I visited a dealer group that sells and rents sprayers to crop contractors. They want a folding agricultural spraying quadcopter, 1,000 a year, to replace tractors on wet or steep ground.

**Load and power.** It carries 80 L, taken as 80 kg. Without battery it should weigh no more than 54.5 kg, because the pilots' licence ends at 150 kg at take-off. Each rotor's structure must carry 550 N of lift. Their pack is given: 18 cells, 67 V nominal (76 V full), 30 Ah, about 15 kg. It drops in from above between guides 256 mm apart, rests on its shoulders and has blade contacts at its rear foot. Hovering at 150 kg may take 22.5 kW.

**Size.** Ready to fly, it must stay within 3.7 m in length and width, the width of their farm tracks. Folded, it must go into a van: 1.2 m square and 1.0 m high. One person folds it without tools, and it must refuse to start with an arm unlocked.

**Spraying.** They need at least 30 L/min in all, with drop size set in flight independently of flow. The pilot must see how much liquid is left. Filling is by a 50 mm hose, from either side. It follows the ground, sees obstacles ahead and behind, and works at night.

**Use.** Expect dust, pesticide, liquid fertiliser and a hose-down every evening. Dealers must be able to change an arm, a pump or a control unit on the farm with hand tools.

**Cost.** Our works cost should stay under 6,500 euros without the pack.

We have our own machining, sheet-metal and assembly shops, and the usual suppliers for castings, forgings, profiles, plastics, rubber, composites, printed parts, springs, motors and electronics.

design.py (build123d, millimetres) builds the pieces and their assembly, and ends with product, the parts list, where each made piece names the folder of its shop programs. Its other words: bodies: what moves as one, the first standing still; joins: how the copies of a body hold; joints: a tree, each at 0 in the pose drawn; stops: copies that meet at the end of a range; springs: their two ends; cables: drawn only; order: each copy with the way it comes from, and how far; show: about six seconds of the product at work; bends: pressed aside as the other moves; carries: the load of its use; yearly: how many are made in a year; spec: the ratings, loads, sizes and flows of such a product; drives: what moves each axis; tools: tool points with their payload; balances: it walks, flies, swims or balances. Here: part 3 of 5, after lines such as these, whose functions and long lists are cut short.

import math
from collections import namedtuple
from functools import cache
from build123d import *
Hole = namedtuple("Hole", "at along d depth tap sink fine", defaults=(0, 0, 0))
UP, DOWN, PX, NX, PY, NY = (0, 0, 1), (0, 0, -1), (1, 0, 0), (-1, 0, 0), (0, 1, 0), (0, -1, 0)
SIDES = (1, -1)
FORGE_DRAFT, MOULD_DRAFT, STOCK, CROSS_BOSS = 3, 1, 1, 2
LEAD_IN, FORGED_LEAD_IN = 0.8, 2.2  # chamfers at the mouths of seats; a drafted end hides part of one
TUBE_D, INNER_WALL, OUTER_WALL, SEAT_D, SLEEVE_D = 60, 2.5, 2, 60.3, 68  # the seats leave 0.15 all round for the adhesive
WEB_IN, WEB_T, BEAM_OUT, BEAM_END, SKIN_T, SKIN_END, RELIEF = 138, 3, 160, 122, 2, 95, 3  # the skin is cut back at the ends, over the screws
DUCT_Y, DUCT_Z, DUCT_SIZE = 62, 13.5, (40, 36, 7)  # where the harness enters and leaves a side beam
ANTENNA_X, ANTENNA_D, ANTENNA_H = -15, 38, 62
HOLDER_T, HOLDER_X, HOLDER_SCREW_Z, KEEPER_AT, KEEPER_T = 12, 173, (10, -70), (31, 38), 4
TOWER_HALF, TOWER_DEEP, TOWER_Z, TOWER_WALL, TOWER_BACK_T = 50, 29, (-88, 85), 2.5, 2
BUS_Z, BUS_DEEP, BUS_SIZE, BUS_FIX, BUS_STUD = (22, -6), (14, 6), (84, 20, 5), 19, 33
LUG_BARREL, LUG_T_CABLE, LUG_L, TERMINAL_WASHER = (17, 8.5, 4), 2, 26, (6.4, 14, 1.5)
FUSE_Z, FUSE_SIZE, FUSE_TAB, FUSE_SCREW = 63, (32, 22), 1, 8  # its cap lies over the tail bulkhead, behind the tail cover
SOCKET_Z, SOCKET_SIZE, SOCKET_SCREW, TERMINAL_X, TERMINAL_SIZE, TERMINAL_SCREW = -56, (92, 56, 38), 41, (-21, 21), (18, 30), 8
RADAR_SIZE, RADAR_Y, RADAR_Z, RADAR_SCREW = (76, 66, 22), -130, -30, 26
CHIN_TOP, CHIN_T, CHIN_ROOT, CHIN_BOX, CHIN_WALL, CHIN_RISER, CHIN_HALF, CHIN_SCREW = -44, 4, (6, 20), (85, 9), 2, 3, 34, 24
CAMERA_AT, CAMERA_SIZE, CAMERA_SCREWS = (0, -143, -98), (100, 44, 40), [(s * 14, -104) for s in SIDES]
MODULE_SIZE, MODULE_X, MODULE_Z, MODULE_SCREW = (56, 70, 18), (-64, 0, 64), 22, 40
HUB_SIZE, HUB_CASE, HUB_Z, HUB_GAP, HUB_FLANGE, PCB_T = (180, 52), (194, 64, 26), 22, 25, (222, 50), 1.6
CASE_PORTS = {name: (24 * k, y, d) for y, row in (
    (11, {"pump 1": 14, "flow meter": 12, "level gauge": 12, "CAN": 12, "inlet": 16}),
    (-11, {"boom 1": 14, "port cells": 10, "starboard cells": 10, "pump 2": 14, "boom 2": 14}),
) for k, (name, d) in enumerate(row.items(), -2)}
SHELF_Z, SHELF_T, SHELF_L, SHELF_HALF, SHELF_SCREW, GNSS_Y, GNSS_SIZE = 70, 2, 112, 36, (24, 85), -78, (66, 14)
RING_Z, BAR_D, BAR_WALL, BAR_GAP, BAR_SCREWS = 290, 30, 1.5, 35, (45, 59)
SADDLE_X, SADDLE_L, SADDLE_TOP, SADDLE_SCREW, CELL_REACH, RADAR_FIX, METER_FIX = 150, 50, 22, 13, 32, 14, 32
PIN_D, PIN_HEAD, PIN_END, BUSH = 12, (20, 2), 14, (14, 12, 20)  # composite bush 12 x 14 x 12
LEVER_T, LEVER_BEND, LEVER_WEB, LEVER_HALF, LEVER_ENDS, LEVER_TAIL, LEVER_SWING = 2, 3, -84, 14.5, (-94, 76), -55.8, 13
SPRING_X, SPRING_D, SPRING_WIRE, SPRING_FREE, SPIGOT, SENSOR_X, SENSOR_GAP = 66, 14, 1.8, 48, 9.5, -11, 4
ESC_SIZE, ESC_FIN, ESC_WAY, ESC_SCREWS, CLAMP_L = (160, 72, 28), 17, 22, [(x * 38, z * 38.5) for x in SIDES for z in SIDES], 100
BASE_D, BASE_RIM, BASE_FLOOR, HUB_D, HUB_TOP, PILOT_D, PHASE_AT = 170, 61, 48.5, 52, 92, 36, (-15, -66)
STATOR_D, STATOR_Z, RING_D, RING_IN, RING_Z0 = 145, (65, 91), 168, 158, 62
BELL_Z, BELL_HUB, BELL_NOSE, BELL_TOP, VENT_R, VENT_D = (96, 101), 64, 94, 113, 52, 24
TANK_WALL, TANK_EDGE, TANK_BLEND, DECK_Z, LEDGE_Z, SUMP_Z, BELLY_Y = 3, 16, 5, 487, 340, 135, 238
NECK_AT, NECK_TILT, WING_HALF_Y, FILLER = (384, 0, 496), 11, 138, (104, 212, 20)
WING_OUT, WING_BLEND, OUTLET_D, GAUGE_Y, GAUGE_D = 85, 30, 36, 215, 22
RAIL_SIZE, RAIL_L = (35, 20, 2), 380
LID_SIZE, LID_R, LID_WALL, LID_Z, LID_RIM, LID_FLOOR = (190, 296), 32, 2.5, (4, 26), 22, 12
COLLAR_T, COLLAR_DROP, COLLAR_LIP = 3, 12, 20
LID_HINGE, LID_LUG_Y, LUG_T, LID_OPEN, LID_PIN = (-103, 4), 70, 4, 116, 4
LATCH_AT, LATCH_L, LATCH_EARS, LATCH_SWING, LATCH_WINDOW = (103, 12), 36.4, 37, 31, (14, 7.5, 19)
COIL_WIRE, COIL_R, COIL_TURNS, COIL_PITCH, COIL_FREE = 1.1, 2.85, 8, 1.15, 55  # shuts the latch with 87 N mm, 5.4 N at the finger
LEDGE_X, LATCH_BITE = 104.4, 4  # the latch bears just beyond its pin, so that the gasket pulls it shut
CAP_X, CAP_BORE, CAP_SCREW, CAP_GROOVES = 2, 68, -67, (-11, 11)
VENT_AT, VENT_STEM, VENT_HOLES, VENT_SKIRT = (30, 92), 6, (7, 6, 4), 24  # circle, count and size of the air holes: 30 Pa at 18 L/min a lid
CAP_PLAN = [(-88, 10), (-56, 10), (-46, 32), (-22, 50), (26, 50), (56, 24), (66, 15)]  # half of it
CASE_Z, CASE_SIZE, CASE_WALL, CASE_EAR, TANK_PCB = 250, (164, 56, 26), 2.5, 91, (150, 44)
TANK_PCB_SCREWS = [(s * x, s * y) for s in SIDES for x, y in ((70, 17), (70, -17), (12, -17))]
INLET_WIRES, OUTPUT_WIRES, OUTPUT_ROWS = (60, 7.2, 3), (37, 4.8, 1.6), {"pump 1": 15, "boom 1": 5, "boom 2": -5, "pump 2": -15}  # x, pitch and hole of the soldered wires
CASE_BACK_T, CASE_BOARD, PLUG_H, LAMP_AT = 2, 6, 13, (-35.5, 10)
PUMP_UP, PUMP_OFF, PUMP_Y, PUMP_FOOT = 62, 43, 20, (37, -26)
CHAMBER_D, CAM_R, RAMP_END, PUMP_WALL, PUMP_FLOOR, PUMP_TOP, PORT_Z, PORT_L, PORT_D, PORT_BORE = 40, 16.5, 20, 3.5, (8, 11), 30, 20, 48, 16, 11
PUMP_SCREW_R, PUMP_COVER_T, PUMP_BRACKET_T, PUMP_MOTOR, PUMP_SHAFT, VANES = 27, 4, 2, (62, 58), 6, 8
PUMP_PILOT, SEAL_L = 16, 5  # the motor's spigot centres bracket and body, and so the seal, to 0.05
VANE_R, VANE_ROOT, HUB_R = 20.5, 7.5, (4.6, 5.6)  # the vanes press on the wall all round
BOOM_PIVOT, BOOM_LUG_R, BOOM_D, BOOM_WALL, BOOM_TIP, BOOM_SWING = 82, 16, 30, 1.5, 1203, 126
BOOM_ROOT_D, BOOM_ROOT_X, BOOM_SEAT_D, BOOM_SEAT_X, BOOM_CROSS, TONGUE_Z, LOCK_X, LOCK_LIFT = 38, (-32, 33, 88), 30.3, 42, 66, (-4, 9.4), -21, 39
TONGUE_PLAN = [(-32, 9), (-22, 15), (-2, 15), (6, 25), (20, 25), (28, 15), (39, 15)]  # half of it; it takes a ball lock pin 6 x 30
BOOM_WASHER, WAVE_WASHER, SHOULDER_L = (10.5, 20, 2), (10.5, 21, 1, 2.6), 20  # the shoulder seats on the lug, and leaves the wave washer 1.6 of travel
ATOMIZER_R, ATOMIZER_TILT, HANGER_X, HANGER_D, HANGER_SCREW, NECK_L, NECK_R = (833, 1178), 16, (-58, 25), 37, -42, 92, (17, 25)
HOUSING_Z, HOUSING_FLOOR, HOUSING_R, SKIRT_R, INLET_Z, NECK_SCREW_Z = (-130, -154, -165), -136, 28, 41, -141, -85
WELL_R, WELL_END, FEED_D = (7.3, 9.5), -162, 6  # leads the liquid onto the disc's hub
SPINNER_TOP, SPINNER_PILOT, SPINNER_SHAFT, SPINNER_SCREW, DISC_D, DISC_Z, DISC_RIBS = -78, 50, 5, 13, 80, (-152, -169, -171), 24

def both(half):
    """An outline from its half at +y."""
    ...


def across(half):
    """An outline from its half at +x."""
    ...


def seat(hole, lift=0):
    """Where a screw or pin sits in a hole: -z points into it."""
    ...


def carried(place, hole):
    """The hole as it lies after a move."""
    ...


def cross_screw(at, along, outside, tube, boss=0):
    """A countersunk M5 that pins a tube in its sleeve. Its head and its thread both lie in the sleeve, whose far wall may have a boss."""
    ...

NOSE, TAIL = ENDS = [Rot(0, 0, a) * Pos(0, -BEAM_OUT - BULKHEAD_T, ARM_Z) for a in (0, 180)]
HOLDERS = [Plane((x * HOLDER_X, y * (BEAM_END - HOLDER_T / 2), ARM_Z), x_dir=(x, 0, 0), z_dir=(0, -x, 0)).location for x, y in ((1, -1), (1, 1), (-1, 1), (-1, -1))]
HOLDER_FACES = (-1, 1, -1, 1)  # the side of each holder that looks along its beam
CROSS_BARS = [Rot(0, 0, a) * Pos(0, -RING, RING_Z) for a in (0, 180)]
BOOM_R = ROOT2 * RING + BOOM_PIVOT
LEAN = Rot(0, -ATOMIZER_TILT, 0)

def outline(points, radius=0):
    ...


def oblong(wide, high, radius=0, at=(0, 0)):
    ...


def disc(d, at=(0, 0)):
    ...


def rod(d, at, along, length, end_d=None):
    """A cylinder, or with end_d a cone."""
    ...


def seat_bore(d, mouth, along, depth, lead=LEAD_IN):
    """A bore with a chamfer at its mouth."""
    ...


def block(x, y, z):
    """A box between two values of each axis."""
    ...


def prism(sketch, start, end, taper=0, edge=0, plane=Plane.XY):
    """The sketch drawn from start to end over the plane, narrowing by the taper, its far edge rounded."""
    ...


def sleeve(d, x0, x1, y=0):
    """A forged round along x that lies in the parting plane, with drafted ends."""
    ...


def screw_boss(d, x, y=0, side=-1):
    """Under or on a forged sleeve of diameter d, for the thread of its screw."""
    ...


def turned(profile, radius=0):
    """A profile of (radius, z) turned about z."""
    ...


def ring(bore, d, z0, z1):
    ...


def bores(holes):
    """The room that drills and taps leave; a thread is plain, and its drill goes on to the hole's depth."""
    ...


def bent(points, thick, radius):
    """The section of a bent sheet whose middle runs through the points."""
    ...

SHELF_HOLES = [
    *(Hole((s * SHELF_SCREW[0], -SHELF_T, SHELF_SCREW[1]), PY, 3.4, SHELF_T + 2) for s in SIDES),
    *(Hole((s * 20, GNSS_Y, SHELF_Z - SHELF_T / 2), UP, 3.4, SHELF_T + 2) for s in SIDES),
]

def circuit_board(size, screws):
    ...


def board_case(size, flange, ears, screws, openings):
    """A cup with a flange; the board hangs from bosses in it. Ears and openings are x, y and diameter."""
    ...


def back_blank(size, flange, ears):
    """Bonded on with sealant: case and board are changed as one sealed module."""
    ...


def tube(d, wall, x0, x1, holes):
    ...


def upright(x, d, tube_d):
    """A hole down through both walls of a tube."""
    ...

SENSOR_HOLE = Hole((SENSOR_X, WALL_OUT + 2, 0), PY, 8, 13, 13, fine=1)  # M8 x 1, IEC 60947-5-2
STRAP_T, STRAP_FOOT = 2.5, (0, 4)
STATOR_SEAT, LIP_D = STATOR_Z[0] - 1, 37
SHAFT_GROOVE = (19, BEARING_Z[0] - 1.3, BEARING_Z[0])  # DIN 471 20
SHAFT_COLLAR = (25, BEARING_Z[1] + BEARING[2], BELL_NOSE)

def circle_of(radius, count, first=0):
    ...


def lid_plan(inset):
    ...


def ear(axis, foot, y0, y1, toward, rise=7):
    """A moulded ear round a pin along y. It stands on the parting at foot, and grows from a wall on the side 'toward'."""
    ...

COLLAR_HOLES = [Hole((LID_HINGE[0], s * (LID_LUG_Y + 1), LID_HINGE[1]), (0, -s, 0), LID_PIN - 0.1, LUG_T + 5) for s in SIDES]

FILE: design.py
@cache
def collar_moulding():
    with BuildPart() as collar:
        add(prism(lid_plan(0), -COLLAR_DROP, COLLAR_T, MOULD_DRAFT, 1.5))
        for s in SIDES:
            add(ear(LID_HINGE, -COLLAR_DROP, *sorted((s * LID_LUG_Y, s * (LID_LUG_Y - LUG_T - 1))), 1, -5))
        wall = LID_SIZE[0] / 2 - 1
        add(prism(oblong(LEDGE_X - wall, LATCH_L + 2, at=((LEDGE_X + wall) / 2, 0)), -COLLAR_DROP, COLLAR_T - COLLAR_DROP, MOULD_DRAFT))  # ledge for the latch
        gusset = prism(outline([(wall, COLLAR_T - COLLAR_DROP), (LEDGE_X - 0.3, COLLAR_T - COLLAR_DROP), (wall, 2)]), -2, 2, plane=Plane.XZ)  # the latch's lead-in
        gusset &= prism(oblong(40, 2.4, at=(wall, 0)), -COLLAR_DROP, COLLAR_T, MOULD_DRAFT)
        add([gusset.moved(Pos(0, y, 0)) for y in (-15, 0, 15)])
        add(prism(lid_plan(LID_RIM / 2 - 1.7), COLLAR_T, COLLAR_LIP, MOULD_DRAFT))
        add(prism(lid_plan(LID_RIM / 2 + 1.1), COLLAR_LIP, COLLAR_T, MOULD_DRAFT), mode=Mode.SUBTRACT)
        add(prism(lid_plan(COLLAR_T), -COLLAR_DROP, 0, MOULD_DRAFT), mode=Mode.SUBTRACT)
        add(prism(oblong(*FILLER), 0, COLLAR_T), mode=Mode.SUBTRACT)
    return collar.part


def make_filler_collar():
    with BuildPart() as collar:
        add(collar_moulding())
        add(bores(COLLAR_HOLES), mode=Mode.SUBTRACT)
    return collar.part


LID_HOLES = [
    *(Hole((LID_HINGE[0], s * (LID_LUG_Y + LUG_T + 2), LID_HINGE[1]), (0, -s, 0), LID_PIN + 0.2, LUG_T + 4) for s in SIDES),
    *(Hole((LATCH_AT[0], s * (LATCH_EARS / 2 + LUG_T + 1.5), LATCH_AT[1]), (0, -s, 0), LID_PIN, LUG_T + 4) for s in SIDES),
]


@cache
def lid_moulding():
    """A tray with a hollow rim; the collar's lip reaches up into the rim, against the gasket."""
    low, top = LID_Z
    with BuildPart() as lid:
        add(prism(lid_plan(0), low, top, 2, 4))
        for s in SIDES:
            y = sorted((s * (LID_LUG_Y + 0.5), s * (LID_LUG_Y + 0.5 + LUG_T)))
            add(ear(LID_HINGE, low, *y, 1))
            add(prism(disc(11, LID_HINGE), -y[0] - 0.3, -y[1] + 0.3, plane=Plane.XZ))
            add(ear(LATCH_AT, low, *sorted((s * LATCH_EARS / 2, s * (LATCH_EARS / 2 + LUG_T))), -1))
        add(prism(lid_plan(LID_WALL), low, top - LID_WALL, 2), mode=Mode.SUBTRACT)
        add(prism(lid_plan(LID_RIM - LID_WALL - 1), top - LID_WALL, LID_FLOOR - LID_WALL, 10, 4))
        add(prism(lid_plan(LID_RIM - 1.4), top, LID_FLOOR, 10, 2), mode=Mode.SUBTRACT)
        add([prism(oblong(138, 3, at=(0, s * 58)), LID_FLOOR, top - 6, 2) for s in SIDES])  # ribs
        add(rod(CAP_BORE + 5.6, (CAP_X, 0, LID_FLOOR), UP, top - LID_FLOOR, CAP_BORE + 5))
        add(rod(CAP_BORE, (CAP_X, 0, top), DOWN, top - LID_FLOOR + LID_WALL, CAP_BORE - 0.4), mode=Mode.SUBTRACT)
        add(rod(6.6, (CAP_SCREW, 0, LID_FLOOR), UP, top - LID_FLOOR, 6.2))  # blind boss for the cap's strap
        add([rod(2.4, (CAP_SCREW, 0, top), DOWN, 10, 2.2), rod(VENT_STEM, (*VENT_AT, LID_FLOOR), DOWN, LID_WALL)], mode=Mode.SUBTRACT)
        add([rod(VENT_HOLES[2], (VENT_AT[0] + x, VENT_AT[1] + y, LID_FLOOR), DOWN, LID_WALL) for x, y in circle_of(*VENT_HOLES[:2])], mode=Mode.SUBTRACT)
    return lid.part


def make_lid():
    with BuildPart() as lid:
        add(lid_moulding())
        add(bores(LID_HOLES), mode=Mode.SUBTRACT)
    return lid.part


GASKET_T, GASKET_INSETS = 5, (2.6, LID_RIM - 6)  # closed-cell EPDM foam, a little larger than its groove; the collar's lip squeezes it by 30%


def make_lid_gasket():
    with BuildPart() as gasket:
        with BuildSketch():
            add(lid_plan(GASKET_INSETS[0]))
            add(lid_plan(GASKET_INSETS[1]), mode=Mode.SUBTRACT)
        extrude(amount=GASKET_T)
    return gasket.part


def make_filler_cap():
    """A soft plug with a pull tab; its strap is screwed to the lid."""
    top = LID_Z[1]
    with BuildPart() as cap:
        add(prism(outline(both(CAP_PLAN), 4), top, top + 3, MOULD_DRAFT))
        add(rod(CAP_BORE + 0.8, (CAP_X, 0, top), DOWN, 10, CAP_BORE + 0.2))
        add(rod(CAP_BORE - 5, (CAP_X, 0, top), DOWN, 10, CAP_BORE - 4.5), mode=Mode.SUBTRACT)
        add([rod(3.2, (CAP_SCREW, 0, top), UP, 3), rod(7, (CAP_X, 0, top + 3), DOWN, 0.8, 5)], mode=Mode.SUBTRACT)
        add([prism(oblong(1.6, 92, at=(CAP_X + x, 0)), top + 3, top + 2.3, 10) for x in CAP_GROOVES], mode=Mode.SUBTRACT)
    return cap.part


def latch_section():
    """Finger tab, hook, and a heel that stops it on the lid."""
    (x, z), seat_z, back, nose, heel = LATCH_AT, -COLLAR_DROP, LEDGE_X + 0.5, LEDGE_X - LATCH_BITE, LID_SIZE[0] / 2
    with BuildSketch() as section:
        add(outline([(x - 1.5, z + 16), (x + 1.5, z + 16), (x + 1.5, 4), (back + 3, -4), (back + 3, seat_z - 1), (x + 14, seat_z - 6), (x + 12.5, seat_z - 8.5), (back + 1, seat_z - 4),
                     (nose - 5, seat_z - 4), (nose - 5, seat_z - 2.8), (nose, seat_z), (back, seat_z), (back, -4.5), (x - 1.5, 3.5), (heel, 4.5), (heel, 7), (x - 1.5, 7)]))
        add(disc(9, LATCH_AT))
    return section.sketch


LATCH_HOLE = Hole((LATCH_AT[0], -LATCH_L / 2, LATCH_AT[1]), PY, LID_PIN + 0.1, LATCH_L + 2)


def latch_window():
    wide, low, high = LATCH_WINDOW
    return oblong(wide, high - low, 1.6, (0, (low + high) / 2))


def make_lid_latch():
    with BuildPart() as latch:
        add(prism(latch_section(), -LATCH_L / 2, LATCH_L / 2, plane=Plane.XZ))
        add([prism(latch_window(), LID_SIZE[0] / 2, LATCH_AT[0] + 6, plane=Plane.YZ), *bores([LATCH_HOLE])], mode=Mode.SUBTRACT)
    return latch.part


# The coil lies round the latch's pin, along z. Its legs, turned by the angle of their tangent points, press on the lid and on the window's upper edge.
COIL = Plane((LATCH_AT[0], 0, LATCH_AT[1]), x_dir=PX, z_dir=NY).location
COIL_LEGS, COIL_LEG_L = (212.6, 40.5), (10.5, 8)
COIL_ANGLE = 360 * COIL_TURNS + (COIL_LEGS[1] - COIL_LEGS[0]) % 360
COIL_HALF = COIL_PITCH * COIL_ANGLE / 720
COIL_ROOTS = [Vector(COIL_R, 0, -s * COIL_HALF).rotate(Axis.Z, a) for s, a in zip(SIDES, COIL_LEGS)]
COIL_WAYS = [Vector(0, -s, 0).rotate(Axis.Z, a) for s, a in zip(SIDES, COIL_LEGS)]
COIL_TIPS = [root + along * long for root, along, long in zip(COIL_ROOTS, COIL_WAYS, COIL_LEG_L)]


def make_lid_spring():
    with BuildPart() as spring:
        add(ring(2 * COIL_R - COIL_WIRE, 2 * COIL_R + COIL_WIRE, -COIL_HALF - COIL_WIRE / 2, COIL_HALF + COIL_WIRE / 2))
        add([rod(COIL_WIRE - 0.02, root, along, long) for root, along, long in zip(COIL_ROOTS, COIL_WAYS, COIL_LEG_L)])
    return spring.part


CASE_SHELL = (CASE_SIZE, (2 * CASE_EAR + 16, 20), [(s * CASE_EAR, 0, 5.5) for s in SIDES])


def make_board_case():
    return board_case(*CASE_SHELL, TANK_PCB_SCREWS, [(*LAMP_AT, 3), *CASE_PORTS.values()])


def make_case_back():
    with BuildPart() as back:
        extrude(back_blank(*CASE_SHELL), -CASE_BACK_T)
    return back.part


def make_tank_board():
    with BuildPart() as board:
        add(circuit_board(TANK_PCB, TANK_PCB_SCREWS))
        x, pitch, d = INLET_WIRES
        add([rod(d, (x, s * pitch / 2, 0), UP, PCB_T) for s in SIDES], mode=Mode.SUBTRACT)
        x, pitch, d = OUTPUT_WIRES
        add([rod(d, (x - k * pitch, y, 0), UP, PCB_T) for y in OUTPUT_ROWS.values() for k in range(4)], mode=Mode.SUBTRACT)
    return board.part


# ---------------------------------------------------------------- pumps
PUMP_SCREWS = circle_of(PUMP_SCREW_R, 4, 45)


def chamber_plan():
    """Two arcs about the shaft, joined by a ramp across each port: the vanes fold over the outlet and open over the inlet."""
    start = RAMP_END - math.degrees(math.acos(2 * CAM_R / CHAMBER_D))
    wide, narrow = (Vector(r, 0).rotate(Axis.Z, a) for r, a in ((CHAMBER_D / 2, RAMP_END), (CAM_R, start)))
    with BuildSketch() as plan:
        with BuildLine():
            ThreePointArc(wide, (0, CHAMBER_D / 2), (-wide.X, wide.Y))
            ThreePointArc(narrow, (0, -CAM_R), (-narrow.X, narrow.Y))
            for s in SIDES:
                Line((s * wide.X, wide.Y), (s * narrow.X, narrow.Y))
        make_face()
    return plan.sketch


def port_cores():
    return [rod(PORT_BORE + 0.4, (s * PORT_L, 0, PORT_Z), (-s, 0, 0), PORT_L - 15, PORT_BORE - 0.3) for s in SIDES]


def cam_core():
    """Hollows the wall behind the cam, and under the ports."""
    slot = turned([(CAM_R + 2.2, 0), (CHAMBER_D / 2 + 1.8, 0), (CHAMBER_D / 2 + 1.5, PUMP_TOP - 3), (CAM_R + 2.5, PUMP_TOP - 3)])
    return slot & prism(outline([(-30, 0), (2, 0), (1.7, 12.5), (-7, 12.5), (-7.3, PUMP_TOP), (-30, PUMP_TOP)]), -30, 30, plane=Plane.YZ)


def make_pump_body():
    outer = CHAMBER_D + 2 * PUMP_WALL + 1
    with BuildPart() as body:
        for z in (0, PUMP_TOP):
            add(rod(outer, (0, 0, PORT_Z), (0, 0, z - PORT_Z), abs(z - PORT_Z), outer - abs(z - PORT_Z) / 30))
            add([rod(8.4, (x, y, PORT_Z), (0, 0, z - PORT_Z), abs(z - PORT_Z), 8) for x, y in PUMP_SCREWS])
            add([rod(3.3, (x, y, PORT_Z), (0, 0, z - PORT_Z), abs(z - PORT_Z), 3.7) for x, y in PUMP_SCREWS], mode=Mode.SUBTRACT)
        for s in SIDES:  # spigots for 16 mm push-in fittings
            tail = [(0, 18), (PORT_D / 2, 18), (PORT_D / 2, PORT_L - 1), (PORT_D / 2 - 0.8, PORT_L), (0, PORT_L)]
            add(turned(tail).moved(Pos(0, 0, PORT_Z) * Rot(0, 90 * s, 0)))
        add(prism(chamber_plan(), PUMP_TOP, PUMP_FLOOR[1], 0.5), mode=Mode.SUBTRACT)
        add(turned([(11, 0), (CHAMBER_D / 2 + 0.5, 0), (CHAMBER_D / 2 + 0.2, PUMP_FLOOR[0]), (11.3, PUMP_FLOOR[0])]), mode=Mode.SUBTRACT)
        add([rod(PUMP_PILOT, (0, 0, 0), UP, PUMP_FLOOR[0]), rod(PUMP_SHAFT + 1, (0, 0, 0), UP, PUMP_TOP), cam_core(), *port_cores()], mode=Mode.SUBTRACT)
    return body.part


PUMP_ORING = (42, 1.5)
ORING_R = sum(PUMP_ORING) / 2


def make_pump_cover():
    with BuildPart() as lid:
        with BuildSketch() as plan:
            Circle(CHAMBER_D / 2 + PUMP_WALL + 1)
            with Locations(*PUMP_SCREWS):
                Circle(4.5)
        add(prism(plan.sketch, PUMP_TOP, PUMP_TOP + PUMP_COVER_T, MOULD_DRAFT))
        add(ring(2 * ORING_R - 2, 2 * ORING_R + 2, PUMP_TOP, PUMP_TOP + 1.15), mode=Mode.SUBTRACT)
        add([rod(3.4, (x, y, PUMP_TOP), UP, PUMP_COVER_T) for x, y in PUMP_SCREWS], mode=Mode.SUBTRACT)
    return lid.part


def flatted(d):
    """The section of a motor shaft with a flat."""
    with BuildSketch() as section:
        Circle(d / 2)
        with Locations((d / 2, 0)):
            Rectangle(1, d, mode=Mode.SUBTRACT)
    return section.sketch


IMPELLER_Z, HUB_Z_ENDS, SHAFT_END = (PUMP_FLOOR[1] + 0.1, PUMP_TOP - 0.1), (PUMP_FLOOR[1] + 0.6, PUMP_TOP - 0.6), 28


def hub_plan():
    """A star that keys into the rubber."""
    return outline([p for pair in zip(circle_of(HUB_R[1], VANES), circle_of(HUB_R[0], VANES, 180 / VANES)) for p in pair])


def make_impeller_hub():
    """The shaft's flat drives it. It floats along the shaft, so that the rubber finds the middle of the chamber and the hub touches neither end."""
    with BuildPart() as hub:
        add(prism(hub_plan(), *HUB_Z_ENDS, 0.55))
        add(prism(flatted(PUMP_SHAFT + 0.42), *HUB_Z_ENDS, 0.55), mode=Mode.SUBTRACT)
    return hub.part

def hub_recesses():
    return [rod(2 * HUB_R[1] + 1, (0, 0, end), (0, 0, hub - end), abs(hub - end)) for end, hub in zip(IMPELLER_Z, HUB_Z_ENDS)]


def make_impeller():
    with BuildPart() as impeller:
        with BuildSketch(Plane.XY.offset(IMPELLER_Z[0])):
            Circle(VANE_ROOT)
            with PolarLocations(0, VANES):
                Polygon(*both([(VANE_R - 1.4, 0.9), (VANE_ROOT - 1, 1.5)]), align=None)
            with PolarLocations(VANE_R - 1.6, VANES):
                Circle(1.6)
        extrude(amount=IMPELLER_Z[1] - IMPELLER_Z[0])
        add([prism(hub_plan(), *HUB_Z_ENDS, 0.55), *hub_recesses()], mode=Mode.SUBTRACT)
    return impeller.part


FOOT_Y = 1 + PUMP_BRACKET_T / 2 - PUMP_OFF  # on the heads of the rivet nuts
BRACKET_PATH = [(32, -PUMP_BRACKET_T / 2), (FOOT_Y, -PUMP_BRACKET_T / 2), (FOOT_Y, PUMP_FOOT[1] - 10)]
BRACKET_PLAN = [(PUMP_FOOT[0] + 9, -PUMP_OFF), (PUMP_FOOT[0] + 9, -30), (26, 0), (26, 26)]
BRACKET_HOLES = [
    Hole((0, 0, 0), DOWN, PUMP_PILOT, 4),
    *(Hole((x, y, 0), DOWN, 3.4, 4) for x, y in PUMP_SCREWS),
    *(Hole((s * PUMP_FOOT[0], FOOT_Y + PUMP_BRACKET_T / 2, PUMP_FOOT[1]), NY, 5.5, 4) for s in SIDES),
]


def make_pump_bracket():
    with BuildPart() as bracket:
        add(prism(bent(BRACKET_PATH, PUMP_BRACKET_T, PUMP_BRACKET_T), -60, 60, plane=Plane.YZ))
        add(prism(outline(across(BRACKET_PLAN)), -60, 1), mode=Mode.INTERSECT)
        add(bores(BRACKET_HOLES), mode=Mode.SUBTRACT)
    return bracket.part


# ---------------------------------------------------------------- booms and atomizers
BOOM_ROOT_HOLES = [Hole((0, 0, TONGUE_Z[1]), DOWN, 10.1, 18),
                   *(Hole(Vector(LOCK_X, 0, TONGUE_Z[1]).rotate(Axis.Z, a), DOWN, 6.1, 18) for a in (0, BOOM_SWING, -BOOM_SWING))]  # pinned spread or folded
BOOM_CROSS_HOLES = cross_screw((BOOM_CROSS, 0, 0), DOWN, BOOM_ROOT_D / 2, BOOM_D, CROSS_BOSS)


@cache
def boom_root_forging():
    _, x1, x2 = BOOM_ROOT_X
    with BuildPart() as root:
        add([sleeve(BOOM_ROOT_D, x1 - 2, x2), screw_boss(BOOM_ROOT_D, BOOM_CROSS)])
        for z, stock in zip(TONGUE_Z, (-STOCK, STOCK)):
            add(prism(outline(both(TONGUE_PLAN), 4), 0, z + stock, FORGE_DRAFT))
    return root.part


def make_boom_root():
    with BuildPart() as root:
        add(boom_root_forging())
        add([block((-50, BOOM_ROOT_X[1]), (-30, 30), (z, 5 * z + math.copysign(10, z))) for z in TONGUE_Z], mode=Mode.SUBTRACT)
        add(seat_bore(BOOM_SEAT_D, (BOOM_ROOT_X[2], 0, 0), NX, BOOM_ROOT_X[2] - BOOM_SEAT_X, FORGED_LEAD_IN), mode=Mode.SUBTRACT)
        add(bores(BOOM_ROOT_HOLES + BOOM_CROSS_HOLES), mode=Mode.SUBTRACT)
    return root.part


BOOM_TUBE = (BOOM_SEAT_X, BOOM_TIP - BOOM_R)
BOOM_LEAD_X = BOOM_ROOT_X[2] + 16
BOOM_HOLES = [
    upright(BOOM_CROSS, 5.2, BOOM_D),
    *(Hole((r - BOOM_R + HANGER_SCREW, BOOM_D / 2, 0), NY, 4.5, BOOM_D + 2) for r in ATOMIZER_R),
    *(Hole((x, 0, -BOOM_D / 2), UP, d, 7) for x, d in ((BOOM_LEAD_X, 10), *((r - BOOM_R + 4, 12) for r in ATOMIZER_R))),  # motor leads
]


def make_boom():
    return tube(BOOM_D, BOOM_WALL, *BOOM_TUBE, BOOM_HOLES)


NECK_HOLES = [Hole((0, s * NECK_R[1], NECK_SCREW_Z), (0, -s, 0), 2.3, 12) for s in SIDES]
HANGER_HOLES = [Hole((HANGER_SCREW, HANGER_D / 2, 0), NY, 4.5, HANGER_D + 2), *(carried(LEAN, h) for h in NECK_HOLES)]


def hanger_cores():
    """The bore for the boom, and the room in the neck."""
    neck = turned([(0, 0), (NECK_R[0] - 3.5, 0), (NECK_R[1] - 3, SPINNER_TOP + 4), (NECK_R[1] - 3, -NECK_L), (0, -NECK_L)])
    return [rod(BOOM_D, (HANGER_X[0], 0, 0), PX, HANGER_X[1] - HANGER_X[0]), neck.moved(LEAN)]


def hanger_half(keep):
    """Two shells close round the boom; the motor's collar holds their necks together."""
    with BuildPart() as hanger:
        add(rod(HANGER_D, (HANGER_X[0], 0, 0), PX, HANGER_X[1] - HANGER_X[0]))
        add(turned([(0, 0), (NECK_R[0], 0), (NECK_R[1], SPINNER_TOP + 4), (NECK_R[1], -NECK_L), (0, -NECK_L)]).moved(LEAN))
        add(prism(outline([(HANGER_X[0] + 2, -10), (0, -10), (0, -62), (-10, -56), (-24, -32), (HANGER_X[0] + 2, -22)]), -2, 2, plane=Plane.XZ))  # gusset
        add(hanger_cores(), mode=Mode.SUBTRACT)
        add([rod(6.6, (0, s * (NECK_R[1] - 1), NECK_SCREW_Z), (0, -s, 0), 8, 6.2).moved(LEAN) for s in SIDES])  # bosses
        add(bores(HANGER_HOLES), mode=Mode.SUBTRACT)
        split(bisect_by=Plane.XZ, keep=keep)
    return hanger.part


def make_hanger_left():
    return hanger_half(Keep.BOTTOM)


def make_hanger_right():
    return hanger_half(Keep.TOP)


INLET_X = -HOUSING_R - 10
HOUSING_HOLES = [Hole((INLET_X, 0, INLET_Z), PX, 10, 14, 11.5)]
MOTOR_FACE = HOUSING_FLOOR + 2.5


def housing_body():
    top, waist, rim = HOUSING_Z
    return turned([(0, top), (HOUSING_R - 0.1, top), (HOUSING_R + 0.3, waist), (SKIRT_R - 0.1, rim + 3), (SKIRT_R, rim), (0, rim)])


def inlet_core():
    return rod(8.2, (INLET_X, 0, INLET_Z), PX, 13, 7.9) + rod(FEED_D + 0.4, (INLET_X + 13, 0, INLET_Z), PX, -INLET_X - 19, FEED_D)


def housing_moulding():
    """A seat for the motor over the feed well; its skirt shrouds the disc."""
    top, waist, rim = HOUSING_Z
    with BuildPart() as housing:
        add([housing_body(), rod(15, (INLET_X, 0, INLET_Z), PX, 13, 15.5)])
        add(rod(SPINNER_PILOT + 0.4, (0, 0, top), DOWN, top - MOTOR_FACE, SPINNER_PILOT + 0.3), mode=Mode.SUBTRACT)
        add(turned([(0, HOUSING_FLOOR), (HOUSING_R - 2.8, HOUSING_FLOOR), (HOUSING_R - 2.4, waist - 1.5), (SKIRT_R - 2.6, rim + 1.5), (SKIRT_R - 2.5, rim), (0, rim)]), mode=Mode.SUBTRACT)
        add(rod(2 * WELL_R[1] + 0.4, (0, 0, HOUSING_FLOOR), DOWN, HOUSING_FLOOR - WELL_END, 2 * WELL_R[1] - 0.2))
        duct = [(6.1, HOUSING_FLOOR), (5.9, INLET_Z - 2.5), (2.5, INLET_Z - 6)]
        add(prism(outline(across(duct)), 2 - HOUSING_R, 0, plane=Plane.YZ))
        add(rod(2 * WELL_R[0] - 0.3, (0, 0, HOUSING_FLOOR), DOWN, HOUSING_FLOOR - WELL_END, 2 * WELL_R[0] + 0.3), mode=Mode.SUBTRACT)
        add([inlet_core(), *(rod(d, (0, y, HOUSING_FLOOR), UP, 2.5) for d, y in ((8, 0), (3.4, SPINNER_SCREW), (3.4, -SPINNER_SCREW)))], mode=Mode.SUBTRACT)
    return housing.part


def make_atomizer_housing():
    with BuildPart() as housing:
        add(housing_moulding())
        add(bores(HOUSING_HOLES), mode=Mode.SUBTRACT)
    return housing.part


def make_spray_disc():
    """Ribs lead the liquid from the hub to the rim."""
    hub, face, under = DISC_Z
    with BuildPart() as body:
        add(turned([(0, under), (DISC_D / 2, under), (DISC_D / 2 - 0.1, face), (8, face), (5.4, face + 3), (5, hub), (0, hub)]))
        rib = prism(oblong(DISC_D / 2 - 15, 1.2, at=(DISC_D / 4 + 6.5, 0)), face, face + 2.5)
        add([rib.moved(Rot(0, 0, 360 * k / DISC_RIBS)) for k in range(DISC_RIBS)])
        add(prism(flatted(SPINNER_SHAFT + 0.34), hub, face + 0.5, 0.55), mode=Mode.SUBTRACT)
        add(rod(3.2, (0, 0, under), UP, 5), mode=Mode.SUBTRACT)
    return body.part


# ---------------------------------------------------------------- standard parts
def socket_screw(head, d, length, key, top):
    with BuildPart() as screw:
        add(turned([(0, -length), (0.4 * d, -length), (d / 2, 0.1 * d - length), *head, (0, top)]))
        with BuildSketch(Plane.XY.offset(top)):
            RegularPolygon(key / 2, 6, major_radius=False)
        extrude(amount=-0.45 * d, mode=Mode.SUBTRACT)
    return screw.part


def make_cap_screw(d, length):
    """ISO 4762"""
    head, key = {3: (5.5, 2.5), 4: (7, 3), 5: (8.5, 4), 6: (10, 5), 8: (13, 6)}[d]
    return socket_screw([(d / 2, 0), (head / 2, 0), (head / 2, 0.9 * d), (head / 2 - 0.1 * d, d)], d, length, key, d)


def make_button_screw(d, length):
    """ISO 7380"""
    return socket_screw([(d / 2, 0), (0.95 * d, 0), (0.95 * d, 0.1 * d), (0.75 * d, 0.38 * d), (0.42 * d, 0.55 * d)], d, length, 0.62 * d, 0.55 * d)


def make_countersunk_screw(d, length):
    """ISO 10642"""
    return socket_screw([(d / 2, -0.62 * d), (1.02 * d, -0.1 * d), (1.02 * d, 0)], d, length, 0.6 * d, 0)


def make_tapping_screw(d, length):
    with BuildPart() as screw:
        add(turned([(0, -length), (0.1 * d, -length), (d / 2, 0.8 * d - length), (d / 2, 0), (0.95 * d, 0), (0.95 * d, 0.48 * d), (0.6 * d, 0.83 * d), (0, 0.83 * d)]))
        add([block((-x * d, x * d), (-y * d, y * d), (0.4 * d, d)) for x, y in ((0.45, 0.1), (0.1, 0.45))], mode=Mode.SUBTRACT)
    return screw.part


def make_shoulder_screw():
    """ISO 7379, 10 x 20, M8"""
    return socket_screw([(4, -SHOULDER_L), (4.99, -SHOULDER_L), (4.99, 0), (8, 0), (8, 7)], 8, SHOULDER_L + 13, 5, 7)


def make_wave_washer():
    """DIN 137 B, at its working height."""
    bore, d, thick, high = WAVE_WASHER
    wave = (high - thick) / 2
    rims = [Edge.make_spline([(x, y, wave + wave * math.cos(3 * math.atan2(y, x))) for x, y in circle_of(size / 2, 36)], periodic=True) for size in (bore, d)]
    with BuildPart() as washer:
        extrude(Face.make_surface_from_curves(*rims), thick, dir=UP)
    return washer.part


def make_lock_nut():
    """ISO 10511 M4"""
    with BuildPart() as nut:
        with BuildSketch():
            RegularPolygon(3.5, 6, major_radius=False)
        extrude(amount=3.2)
        add(rod(6.6, (0, 0, 3.2), UP, 1.5, 5.8))
        add(rod(4, (0, 0, 0), UP, 5), mode=Mode.SUBTRACT)
    return nut.part


def make_thin_nut():
    """ISO 4035 M8"""
    with BuildPart() as nut:
        add(turned([(4, 0), (6.5, 0), (7.6, 0.8), (7.6, 3.2), (6.5, 4), (4, 4)]))
        with BuildSketch():
            RegularPolygon(6.5, 6, major_radius=False)
        extrude(amount=4, mode=Mode.INTERSECT)
    return nut.part


def make_ring(bore, d, thick):
    """A washer, or one ring of a bearing."""
    with BuildPart() as body:
        add(ring(bore, d, 0, thick))
    return body.part


def make_dowel(d, length):
    with BuildPart() as pin:
        add(rod(d, (0, 0, 0), UP, length))
        chamfer(pin.edges().filter_by(GeomType.CIRCLE), 0.1 * d)
    return pin.part


def make_spring_pin(d, length):
    """ISO 8752, as fitted."""
    with BuildPart() as pin:
        add(rod(d, (0, 0, 0), DOWN, length))
        chamfer(pin.edges().filter_by(GeomType.CIRCLE), 0.19 * d, 0.1 * d)
        add([rod(0.6 * d, (0, 0, 0), DOWN, length), block((-0.06 * d, 0.06 * d), (-d, 0), (0, -length))], mode=Mode.SUBTRACT)
    return pin.part


def make_clip_ring(groove, d, thick, gap):
    """DIN 6799, open toward -y."""
    with BuildPart() as clip:
        add(ring(groove, d, 0, thick))
        add(block((-gap / 2, gap / 2), (-d, 0), (0, thick)), mode=Mode.SUBTRACT)
    return clip.part


def make_turned(profile):
    with BuildPart() as body:
        add(turned(profile))
    return body.part


def make_grommet(hole, bore, length, flange=2):
    """A soft sleeve, 0.4 over its hole; its flange lies on z = 0."""
    rim = hole / 2 + 0.2
    return make_turned([(bore / 2, -length), (rim, -length), (rim, 0), *([(rim + flange, 0), (rim + flange, 1.5), (bore / 2, 1.5)] if flange else [(bore / 2, 0)])])


def make_duct_grommet():
    """Lines a slot of the side beam, 0.4 over its size; its flange lies on z = 0."""
    grown = lambda by: oblong(*(size + 2 * by for size in DUCT_SIZE[:2]), DUCT_SIZE[2] + by)
    with BuildPart() as grommet:
        add([prism(grown(0.2), 0, -WEB_T - 1.5), prism(grown(2), 0, 1.5)])
        add(prism(grown(-1.3), 2, -WEB_T - 2), mode=Mode.SUBTRACT)
    return grommet.part


def make_panel_socket(d):
    """With its plug on; it snaps into a hole of that size."""
    r, wall = d / 2, CASE_WALL + 0.05
    return make_turned([(0, -6), (r - 0.3, -6), (r + 0.3, -wall), (r - 0.05, -wall), (r - 0.05, 0), (r + 2.5, 0), (r + 2.5, 4), (r + 1, 4), (r + 1, PLUG_H), (0, PLUG_H)])


def make_o_ring(bore, cord):
    with BuildPart() as body:
        Torus((bore + cord) / 2, cord / 2)
    return body.part


def make_standoff():
    """Male and female, M3 x 25 + 6."""
    with BuildPart() as post:
        add(rod(6.49, (0, 0, 0), UP, HUB_GAP))
        chamfer(post.edges().filter_by(GeomType.CIRCLE), 0.44)
        with BuildSketch():
            RegularPolygon(2.75, 6, major_radius=False, rotation=30)
        extrude(amount=HUB_GAP, mode=Mode.INTERSECT)
        add(rod(3, (0, 0, HUB_GAP), DOWN, 6), mode=Mode.SUBTRACT)
        add([rod(2.35, (0, 0, 0), DOWN, 0.75), rod(3, (0, 0, -0.75), DOWN, 5.25)])
        chamfer(post.edges().group_by(Axis.Z)[0], 0.3)
    return post.part


def make_circlip():
    """DIN 471 20 x 1.2"""
    inner, width, lug_size, gap = SHAFT_GROOVE[0] / 2, 2.6, 4, 3.6
    eyes = [s * (gap + lug_size) / 2 for s in SIDES]
    with BuildPart() as clip:
        with BuildSketch() as flat:
            with Locations((0, 0.2 * width)):
                Circle(inner + 0.8 * width)
            with Locations(*((x, -0.6 * inner) for x in eyes)):
                Rectangle(lug_size, inner + lug_size, align=(Align.CENTER, Align.MAX))
            Circle(inner + lug_size, mode=Mode.INTERSECT)
            Circle(inner, mode=Mode.SUBTRACT)
            Rectangle(gap, inner + 2 * lug_size, align=(Align.CENTER, Align.MAX), mode=Mode.SUBTRACT)
            fillet(flat.vertices(), 0.15 * width)
            with Locations(*((x, -math.sqrt((inner + 2) ** 2 - x**2)) for x in eyes)):
                Circle(1, mode=Mode.SUBTRACT)  # for the pliers
        extrude(amount=1.2)
    return clip.part


BUSH_PROFILE = [(PIN_D / 2, 1), (BUSH[2] / 2, 1), (BUSH[2] / 2, 0), (BUSH[0] / 2 + 0.02, 0), (BUSH[0] / 2 + 0.02, 1 - BUSH[1]), (PIN_D / 2, 1 - BUSH[1])]
RIVET_NUT = [(2.5, 1), (5, 1), (5, 0), (3.5, 0), (3.5, -16), (0, -16), (0, -14), (2.5, -14)]  # closed end
SPRING_RIVET = [(0, 3), (2.5, 2.5), (4.4, 0), (2.5, 0), (2.5, -2), (4.4, -2), (2.5, -4.5), (0, -5)]
MOTOR_SEAL = [(LIP_D / 2 + 0.1, -7), (LIP_D / 2 + 0.1, 0), (16.5, 0), (16.5, -5.5), (14.5, -5.5), (14.5, -1), (SHAFT_COLLAR[0] / 2, -1.5), (SHAFT_COLLAR[0] / 2, -2.5), (13.2, -7)]  # flush with the hub's top
SHAFT_SEAL = [(8.15, 0), (8.15, SEAL_L), (6.5, SEAL_L), (6.5, 1.5), (4.5, 1.5), (4.5, 4.5), (3, 4), (3, 3), (3.5, 0)]
LATCH_PIN = [(0, 0), (1.6, 0), (LID_PIN / 2, 0.4), (LID_PIN / 2, 41), (LID_PIN / 2 + 0.05, 41.3), (LID_PIN / 2 + 0.05, 45), (0, 45)]
BOOM_PLUG = [(0, 3), (BOOM_D / 2 - 2, 3), (BOOM_D / 2, 1), (BOOM_D / 2, 0), (BOOM_D / 2 - BOOM_WALL + 0.2, 0), (BOOM_D / 2 - BOOM_WALL + 0.2, -10), (11, -12), (11, 0), (0, 0)]
SENSOR_TIP, SENSOR_L = SENSOR_HOLE.at[1] - LEVER_WEB - SENSOR_GAP, 45  # set under the closed lever's web
LOCK_SENSOR = [(0, SENSOR_TIP - SENSOR_L), (4, SENSOR_TIP - SENSOR_L), (4, SENSOR_TIP), (0, SENSOR_TIP)]
LOCK_PIN = [(0, -37), (2.1, -37), (3, -36.1), (3, 0), (5, 0), (5, 2), (8, 2), (9, 3), (9, 14), (8, 15), (3, 15), (3, 18.5), (0, 18.5)]
STATUS_LAMP = [(0, -9), (TUBE_D / 2, -9), (TUBE_D / 2, 0.5), (TUBE_D / 2 - 5, 3), (0, 5)]
RTK_ANTENNA = [(0, -9), (3, -9), (3, 0), (15, 0), (15, 7), (ANTENNA_D / 2 + 2, 9), (ANTENNA_D / 2 - 0.5, ANTENNA_H - 3), (ANTENNA_D / 2 - 3, ANTENNA_H), (0, ANTENNA_H)]
RADIO_ANTENNA = [(0, -9), (3, -9), (3, 0), (15, 0), (15, 6), (12, 9), (0, 9)]
VENT_VALVE = [(0, -2.2), (4, -2), (VENT_SKIRT / 2, -0.7), (VENT_SKIRT / 2, 0), (VENT_STEM / 2 + 0.15, 0), (VENT_STEM / 2 + 0.15, LID_WALL), (VENT_STEM / 2 + 0.8, LID_WALL),
              (1, 9), (0, 9)]  # the umbrella lies under the lid: air draws it open, liquid presses it shut
LIGHT_PIPE = [(0, -16), (1.4, -16), (1.54, -CASE_WALL), (1.54, 0), (2.2, 0), (2, 1), (0, 1)]
LEVEL_GAUGE = [(0, 14), (20, 14), (24, 10), (24, 0), (GAUGE_D / 2, 0), (GAUGE_D / 2, -TANK_WALL - 0.2), (GAUGE_D / 2 + 0.4, -TANK_WALL - 0.2),
               (GAUGE_D / 2 - 0.5, -12), (5, -14), (5, -270), (0, -270)]
OUTLET = [(13, 0), (13, -24), (OUTLET_D / 2, -24), (OUTLET_D / 2, -5), (30, -5), (30, 0), (OUTLET_D / 2 - 0.1, 0), (OUTLET_D / 2 - 0.1, TANK_WALL), (13, TANK_WALL)]


# ---------------------------------------------------------------- bought units
def make_stator():
    """36 wound teeth on a spoked carrier."""
    z0, z1 = STATOR_Z
    with BuildPart() as stator:
        add([ring(104, STATOR_D - 8, z0 - 2.5, z1 + 2), ring(HUB_D + 0.04, HUB_D + 8, STATOR_SEAT, z1)])
        with BuildSketch(Plane.XY.offset(z0)):
            with PolarLocations(STATOR_D / 2 - 2.7, 36):
                Rectangle(5, 10)
            with PolarLocations(41, 6):
                Rectangle(26, 5)
        extrude(amount=z1 - z0)
    return stator.part


def make_magnet_ring():
    """A steel yoke with 42 magnets."""
    with BuildPart() as yoke:
        add(ring(RING_IN, RING_D, RING_Z0, BELL_Z[0]))
        with BuildSketch(Plane.XY.offset(STATOR_Z[0])):
            with PolarLocations(STATOR_D / 2 + 4.2, 42):
                Rectangle(7, 9)
        extrude(amount=STATOR_Z[1] - STATOR_Z[0])
    return yoke.part


ESC_BACK = -TUBE_D / 2 - 4
ESC_TAPS = [Hole((x, STRAP_FOOT[0] - 1, z), NY, 4, 10, 10) for x, z in ESC_SCREWS]


def make_speed_controller():
    long, high, thick = ESC_SIZE
    face = -ESC_BACK + thick
    with BuildPart() as esc:
        add(prism(oblong(long, high, 9), -ESC_BACK, face, plane=Plane.XZ))
        chamfer(esc.faces().sort_by(Axis.Y)[0].edges(), 2)
        add(prism(oblong(CLAMP_L - 8, 87, 5), 1 - STRAP_FOOT[0], -ESC_BACK, plane=Plane.XZ))
        add(rod(TUBE_D, (-long, 0, 0), PX, 2 * long), mode=Mode.SUBTRACT)
        add(ring(ESC_WAY - 2.4, ESC_WAY - 0.4, TUBE_D / 2 - 4, -ESC_BACK).moved(Rot(90, 0, 0)))  # lines the hole in the tube for its leads
        add([prism(oblong(2.5, high - 10, at=(x, 0)), face, face + ESC_FIN, plane=Plane.XZ) for x in range(-63, 64, 9) if abs(x) > 10])
        add(prism(oblong(22, high + 10, 4), -ESC_BACK, face + ESC_FIN + 2, 3, plane=Plane.XZ))  # guard
        add([rod(12, (long / 2, ESC_BACK - thick / 2, z), PX, 10) for z in (-20, 0, 20)])  # glands of the phase leads
        add(bores(ESC_TAPS), mode=Mode.SUBTRACT)
    return esc.part


RADAR_TAPS = [Hole((s * RADAR_SCREW, 0, 0), NY, 4, 9, 9) for s in SIDES]


def make_radar():
    wide, high, deep = RADAR_SIZE
    with BuildPart() as radar:
        add(prism(oblong(wide, high, 6), 0, deep - 4, edge=1.5, plane=Plane.XZ))
        add(prism(oblong(wide - 9, high - 9, 4), deep - 4, deep, 10, 1.5, Plane.XZ))
        add(bores(RADAR_TAPS), mode=Mode.SUBTRACT)
    return radar.part


UNDER_BAR = -BAR_D / 2
TERRAIN_TAPS, METER_TAPS = ([Hole((s * x, 0, UNDER_BAR), DOWN, 4, 11, 11) for s in SIDES] for x in (RADAR_FIX, METER_FIX))


def make_terrain_radar():
    with BuildPart() as radar:
        add(prism(oblong(84, 62, 6), UNDER_BAR, UNDER_BAR - 13))
        add(prism(oblong(64, 54, 4), UNDER_BAR - 13, UNDER_BAR - 22, 5, 2))
        add(bores(TERRAIN_TAPS), mode=Mode.SUBTRACT)
    return radar.part


METER_PORTS = [(21, -60), (14, -41), (14, -26)]  # on each side the hose nuts of one inlet and two outlets; diameter and y
METER_X, METER_Z = 60, UNDER_BAR - 17


def make_flow_meter():
    with BuildPart() as meter:
        add(prism(oblong(84, 82, 6, (0, -32)), UNDER_BAR, UNDER_BAR - 32, edge=3))
        add([rod(d, (-METER_X, y, METER_Z), PX, 2 * METER_X) for d, y in METER_PORTS])
        add(bores(METER_TAPS), mode=Mode.SUBTRACT)
    return meter.part


CELL_TOP, CELL_T = LEDGE_Z - RAIL_SIZE[2] - RING_Z, 14


def make_load_cell():
    """The tank's rail lies on its whole pad; the rivet nut's head sinks in a spot face."""
    z0 = SADDLE_TOP
    side = [(-14, z0), (15, z0), (21, z0 + 6), (21, CELL_TOP - CELL_T), (43, CELL_TOP - CELL_T), (43, CELL_TOP), (16, CELL_TOP), (10, z0 + CELL_T), (-14, z0 + CELL_T)]
    with BuildPart() as cell:
        add(prism(outline(side), -22, 22, plane=Plane.YZ))
        add([rod(5.5, (x, y, z0), UP, 30) for x, y in ((SADDLE_SCREW, 0), (-SADDLE_SCREW, 0), (0, CELL_REACH))], mode=Mode.SUBTRACT)
        add(rod(12, (0, CELL_REACH, CELL_TOP), DOWN, 1), mode=Mode.SUBTRACT)
    return cell.part


def make_module():
    wide, high, deep = MODULE_SIZE
    with BuildPart() as module:
        add(prism(oblong(wide, high, 6), 0, deep, 2, 2, Plane.XZ))
        add(prism(oblong(14, 2 * MODULE_SCREW + 10, 4), 0, 3, plane=Plane.XZ))
        add([prism(oblong(2, high - 16, at=(x, 0)), deep - 2, deep, plane=Plane.XZ) for x in range(-20, 21, 8)], mode=Mode.SUBTRACT)
        add([rod(3.4, (0, 0, s * MODULE_SCREW), NY, 3) for s in SIDES], mode=Mode.SUBTRACT)
    return module.part


GNSS_TAPS = [Hole((h.at[0], 0, 0), UP, 3, 7, 7) for h in SHELF_HOLES[2:]]


def make_satellite_receiver():
    with BuildPart() as puck:
        add(prism(disc(GNSS_SIZE[0]), 0, GNSS_SIZE[1], 10, 5))
        add(bores(GNSS_TAPS), mode=Mode.SUBTRACT)
    return puck.part


GIMBAL_TOP, GIMBAL_FOOT = CHIN_TOP - CHIN_T - CAMERA_AT[2], 7
GIMBAL_TAPS = [Hole((x, y - CAMERA_AT[1], GIMBAL_TOP), DOWN, 4, GIMBAL_FOOT, GIMBAL_FOOT) for x, y in CAMERA_SCREWS]


def make_camera_mount():
    """The fixed half of the tilt unit: a foot, a stalk and the servo's barrel."""
    back = CAMERA_SCREWS[0][1] - CAMERA_AT[1]
    with BuildPart() as mount:
        add(prism(oblong(40, 30, 5, (0, back - 6)), GIMBAL_TOP - GIMBAL_FOOT, GIMBAL_TOP))
        add(prism(outline([(back + 6, GIMBAL_TOP - 2), (back - 16, GIMBAL_TOP - 2), (0, 8), (6, -5)]), -7, 7, plane=Plane.YZ))
        add([rod(20, (-8, 0, 0), PX, 16), rod(6, (-12, 0, 0), PX, 24)])
        add(bores(GIMBAL_TAPS), mode=Mode.SUBTRACT)
    return mount.part


def make_camera_head():
    """An oval with the lens between two lamps."""
    wide, high, deep = CAMERA_SIZE
    with BuildPart() as head:
        add(prism(oblong(wide, high, high / 2 - 1), -10, deep - 10, edge=5, plane=Plane.XZ))
        add([block((-8.3, 8.3), (-13, 20), (-30, 30)), block((-8.3, 8.3), (-40, 0), (13, 30)).cut(block((-9, 9), (-40, -19), (0, 40))), rod(6.1, (-12.2, 0, 0), PX, 24.4)], mode=Mode.SUBTRACT)
        add([rod(22, (s * 29, 10 - deep, 0), PY, 5, 12) for s in SIDES], mode=Mode.SUBTRACT)
        add(rod(20, (0, 10 - deep, 0), NY, 3, 17))
    return head.part


TERMINAL_ENDS = [deep + BUS_SIZE[2] - TOWER_DEEP for deep in BUS_DEEP]
SOCKET_TAPS_BACK = [
    *(Hole((s * SOCKET_SCREW, 0, 0), UP, 4, 9, 9) for s in SIDES),
    *(Hole((x, s * TERMINAL_SCREW, end), UP, 6, 12, 12) for x, end in zip(TERMINAL_X, TERMINAL_ENDS) for s in SIDES),
]


def make_battery_socket():
    """Its blades and its four signal pins point up, into the pack, and stand 7 mm clear of the hood. Two copper posts reach back to the bus bars."""
    wide, high, deep = SOCKET_SIZE
    with BuildPart() as socket:
        add(prism(oblong(wide, high, 4), 0, deep, edge=2))
        add([block((s * x - 1, s * x + 1), (high / 2, high / 2 + 18), (13, deep - 5)) for s in SIDES for x in (13, 21, 29, 37)])
        add([rod(2, (s * 3, high / 2, z), PY, 10) for s in SIDES for z in (19, 27)])
        add([prism(oblong(*TERMINAL_SIZE, 2, (x, 0)), 0, end) for x, end in zip(TERMINAL_X, TERMINAL_ENDS)])
        add(bores(SOCKET_TAPS_BACK), mode=Mode.SUBTRACT)
    return socket.part


def make_contact_cap():
    """Pushed over the socket's blades and pins for washing, while the pack is out."""
    _, high, deep = SOCKET_SIZE
    foot = high / 2
    with BuildPart() as cap:
        add(prism(oblong(90, 22, 3, (0, foot + 11)), 8, deep - 2))
        add([block((s * x - 0.9, s * x + 0.9), (foot, foot + 18), (13.1, deep - 5.1)) for s in SIDES for x in (13, 21, 29, 37)], mode=Mode.SUBTRACT)
        add([rod(1.8, (s * 3, foot, z), PY, 10) for s in SIDES for z in (19, 27)], mode=Mode.SUBTRACT)
    return cap.part


def make_cable_lug():
    """A copper lug for two cables; its barrel points along +x."""
    with BuildPart() as lug_body:
        add(prism(oblong(21, 15, 4, (3, 0)), 0, LUG_T_CABLE))
        add(prism(oblong(*LUG_BARREL, (0, LUG_BARREL[1] / 2)), 12, LUG_L, plane=Plane.YZ))
        add(rod(TERMINAL_WASHER[0], (0, 0, 0), UP, LUG_T_CABLE), mode=Mode.SUBTRACT)
    return lug_body.part


FUSE_TAPS = [Hole((s * FUSE_SCREW, FUSE_Z, TOWER_DEEP - TOWER_WALL), DOWN, 3, 7, 7) for s in SIDES]


def make_fuse_block():
    """Its tab lies under the middle screw of the plus bar; its sealed cap looks out through the tower's back."""
    with BuildPart() as fuses:
        add(block((-7, 7), (BUS_Z[0] - 8, FUSE_Z), (BUS_DEEP[0] - FUSE_TAB, BUS_DEEP[0])))
        add(prism(oblong(*FUSE_SIZE, 2, (0, FUSE_Z)), -TOWER_BACK_T, TOWER_DEEP - TOWER_WALL))
        add([rod(TERMINAL_WASHER[0], (0, BUS_Z[0], BUS_DEEP[0]), DOWN, FUSE_TAB), *bores(FUSE_TAPS)], mode=Mode.SUBTRACT)
    return fuses.part


TEE_TAIL = 52


def make_outlet_tee():
    """Union nut, strainer and two hose nuts."""
    with BuildPart() as tee_body:
        with BuildSketch(Plane.XY.offset(-8)):
            Circle(26)
            with PolarLocations(26, 16):
                Circle(2.5)
        extrude(amount=-20)
        add([rod(32, (0, 0, -28), DOWN, 34), rod(22, (-TEE_TAIL, 0, -47), PX, 2 * TEE_TAIL), *(rod(27, (s * TEE_TAIL, 0, -47), (-s, 0, 0), 16) for s in SIDES)])
        add([rod(OUTLET_D, (0, 0, -8), DOWN, 16), rod(24, (0, 0, -24), DOWN, 32), rod(15, (-TEE_TAIL, 0, -47), PX, 2 * TEE_TAIL)], mode=Mode.SUBTRACT)
    return tee_body.part


ELBOW_X, ELBOW_TAIL, PUSH_IN, UNION_L = 8, 30, 16, 18


def make_hose_elbow():
    """Pushed over the pump's outlet spigot, whose end is its origin."""
    with BuildPart() as elbow:
        add([rod(22, (-PUSH_IN, 0, 0), PX, PUSH_IN), rod(16, (0, 0, 0), PX, ELBOW_X + 8), rod(12, (ELBOW_X, 0, 0), DOWN, 14), rod(21, (ELBOW_X, 0, -14), DOWN, ELBOW_TAIL - 14)])
        add([rod(PORT_D - 0.06, (-PUSH_IN, 0, 0), PX, PUSH_IN), rod(PORT_BORE, (0, 0, 0), PX, ELBOW_X + 5), rod(9, (ELBOW_X, 0, 0), DOWN, ELBOW_TAIL)], mode=Mode.SUBTRACT)
    return elbow.part


def make_hose_union():
    """Pushed over the pump's inlet spigot, whose end is its origin."""
    grip = PORT_D / 2 - 0.03
    return make_turned([(grip, -PUSH_IN), (11, -PUSH_IN), (11, 4), (13, 4), (13, UNION_L), (7.5, UNION_L), (PORT_BORE / 2, 0), (grip, 0)])


def make_strainer():
    """A mesh basket that hangs in the filler."""
    wide, long, radius = FILLER
    with BuildPart() as basket:
        add(prism(oblong(wide + 12, long + 12, radius + 6), COLLAR_T, COLLAR_T + 1.5))
        add(prism(oblong(wide - 2, long - 2, radius), COLLAR_T, -45, 6))
        add(prism(oblong(wide - 3.4, long - 3.4, radius - 0.7), COLLAR_T + 1.5, -44.2, 6), mode=Mode.SUBTRACT)
    return basket.part


PUMP_MOTOR_TAPS = [Hole((x, y, -PUMP_BRACKET_T), DOWN, 3, 11, 11) for x, y in PUMP_SCREWS]


def make_pump_motor():
    d, long = PUMP_MOTOR
    with BuildPart() as motor:
        add(prism(disc(d), -PUMP_BRACKET_T, -PUMP_BRACKET_T - long, edge=4))
        add([ring(d - 7, d + 2, -z - 2.5, -z) for z in range(18, 52, 6)], mode=Mode.SUBTRACT)
        add(prism(disc(PUMP_PILOT - 0.1), -PUMP_BRACKET_T, 2.5, edge=0.5))
        add([rod(PUMP_SHAFT + 0.05, (0, 0, 3), DOWN, 33), *bores(PUMP_MOTOR_TAPS)], mode=Mode.SUBTRACT)
    return motor.part


def make_pump_shaft():
    with BuildPart() as shaft:
        add(rod(PUMP_SHAFT, (0, 0, -29.9), UP, 28.9 + PUMP_FLOOR[1]))
        add(prism(flatted(PUMP_SHAFT), PUMP_FLOOR[1] - 1, SHAFT_END))
    return shaft.part


SPINNER_TAPS = [Hole((0, s * SPINNER_SCREW, MOTOR_FACE), UP, 3, 8, 8) for s in SIDES]
COLLAR_SCREWS = [Hole((0, s * HOUSING_R, NECK_SCREW_Z), (0, -s, 0), 3.2, 4) for s in SIDES]
SPINNER_END = DISC_Z[1] + 0.5


def make_spinner_motor():
    """Its finned case stands in the rotor's wash; its collar takes the hanger's neck."""
    low = HOUSING_Z[0]
    with BuildPart() as motor:
        add([rod(SPINNER_PILOT - 0.1, (0, 0, MOTOR_FACE), UP, low - MOTOR_FACE), prism(disc(2 * HOUSING_R), low, SPINNER_TOP, edge=1)])
        fin_gap = block((HOUSING_R - 3, HOUSING_R + 1), (-2.5, 2.5), (-NECK_L - 22, -NECK_L - 3))
        add([ring(2 * HOUSING_R - 1.6, 2 * HOUSING_R + 2, low + 9, low + 10.5), *(fin_gap.moved(Rot(0, 0, a)) for a in range(0, 360, 20))], mode=Mode.SUBTRACT)
        add(rod(2 * NECK_R[1] + 0.2, (0, 0, -NECK_L), UP, NECK_L + SPINNER_TOP), mode=Mode.SUBTRACT)
        add([rod(SPINNER_SHAFT + 0.05, (0, 0, MOTOR_FACE), UP, 30), *bores(SPINNER_TAPS + COLLAR_SCREWS)], mode=Mode.SUBTRACT)
    return motor.part


def make_spinner_shaft():
    with BuildPart() as shaft:
        add(rod(SPINNER_SHAFT, (0, 0, DISC_Z[0] + 1), UP, MOTOR_FACE + 28.9 - DISC_Z[0]))
        add(prism(flatted(SPINNER_SHAFT), SPINNER_END, DISC_Z[0] + 1))
        add(rod(3, (0, 0, SPINNER_END), UP, 8), mode=Mode.SUBTRACT)
    return shaft.part


VALVE_X, VALVE_TOP, VALVE_STUB = -14, 54, 9


def make_inlet_valve():
    """An elbow with a check valve, which swivels on its hexagon stud and clears the skirt all round; the hose comes from above into its nut."""
    with BuildPart() as valve:
        with BuildSketch(Plane.YZ):
            RegularPolygon(7, 6, major_radius=False)
        extrude(amount=-5)
        add([rod(10, (VALVE_STUB, 0, 0), NX, VALVE_STUB), rod(13, (0, 0, 0), NX, 7 - VALVE_X)])
        add(turned([(0, 0), (5, 0), (5, 22), (8, 24), (8, 42), (7, 44), (7, VALVE_TOP), (0, VALVE_TOP)]).moved(Pos(VALVE_X, 0, 0)))
        add([rod(FEED_D + 0.2, (VALVE_STUB, 0, 0), NX, VALVE_STUB + 4 - VALVE_X), rod(FEED_D, (VALVE_X, 0, 0), UP, VALVE_TOP)], mode=Mode.SUBTRACT)
    return valve.part


# ---------------------------------------------------------------- assembly
def each(places, *moves):
    """Every move in every place, place by place."""
    return [place * move for place in places for move in moves]


def seats(holes, lift=0):
    return [seat(h, lift) for h in holes]


def copies(piece, places):
    return [place * piece for place in places]


FLIPS = (Location(), Rot(0, 180, 0))
PAD_HALVES = [Plane((0, 0, 0), x_dir=(0, s, 0), z_dir=(s, 0, 0)).location for s in SIDES]
KEEPERS = [holder * Pos(0, 0, s * (HOLDER_T + KEEPER_T) / 2) for holder, s in zip(HOLDERS, HOLDER_FACES)]
FRONT_RADAR = NOSE * Pos(0, RADAR_Y, RADAR_Z)
CAMERA = NOSE * Pos(CAMERA_AT)
METER = CROSS_BARS[1] * Rot(0, 180, 0)
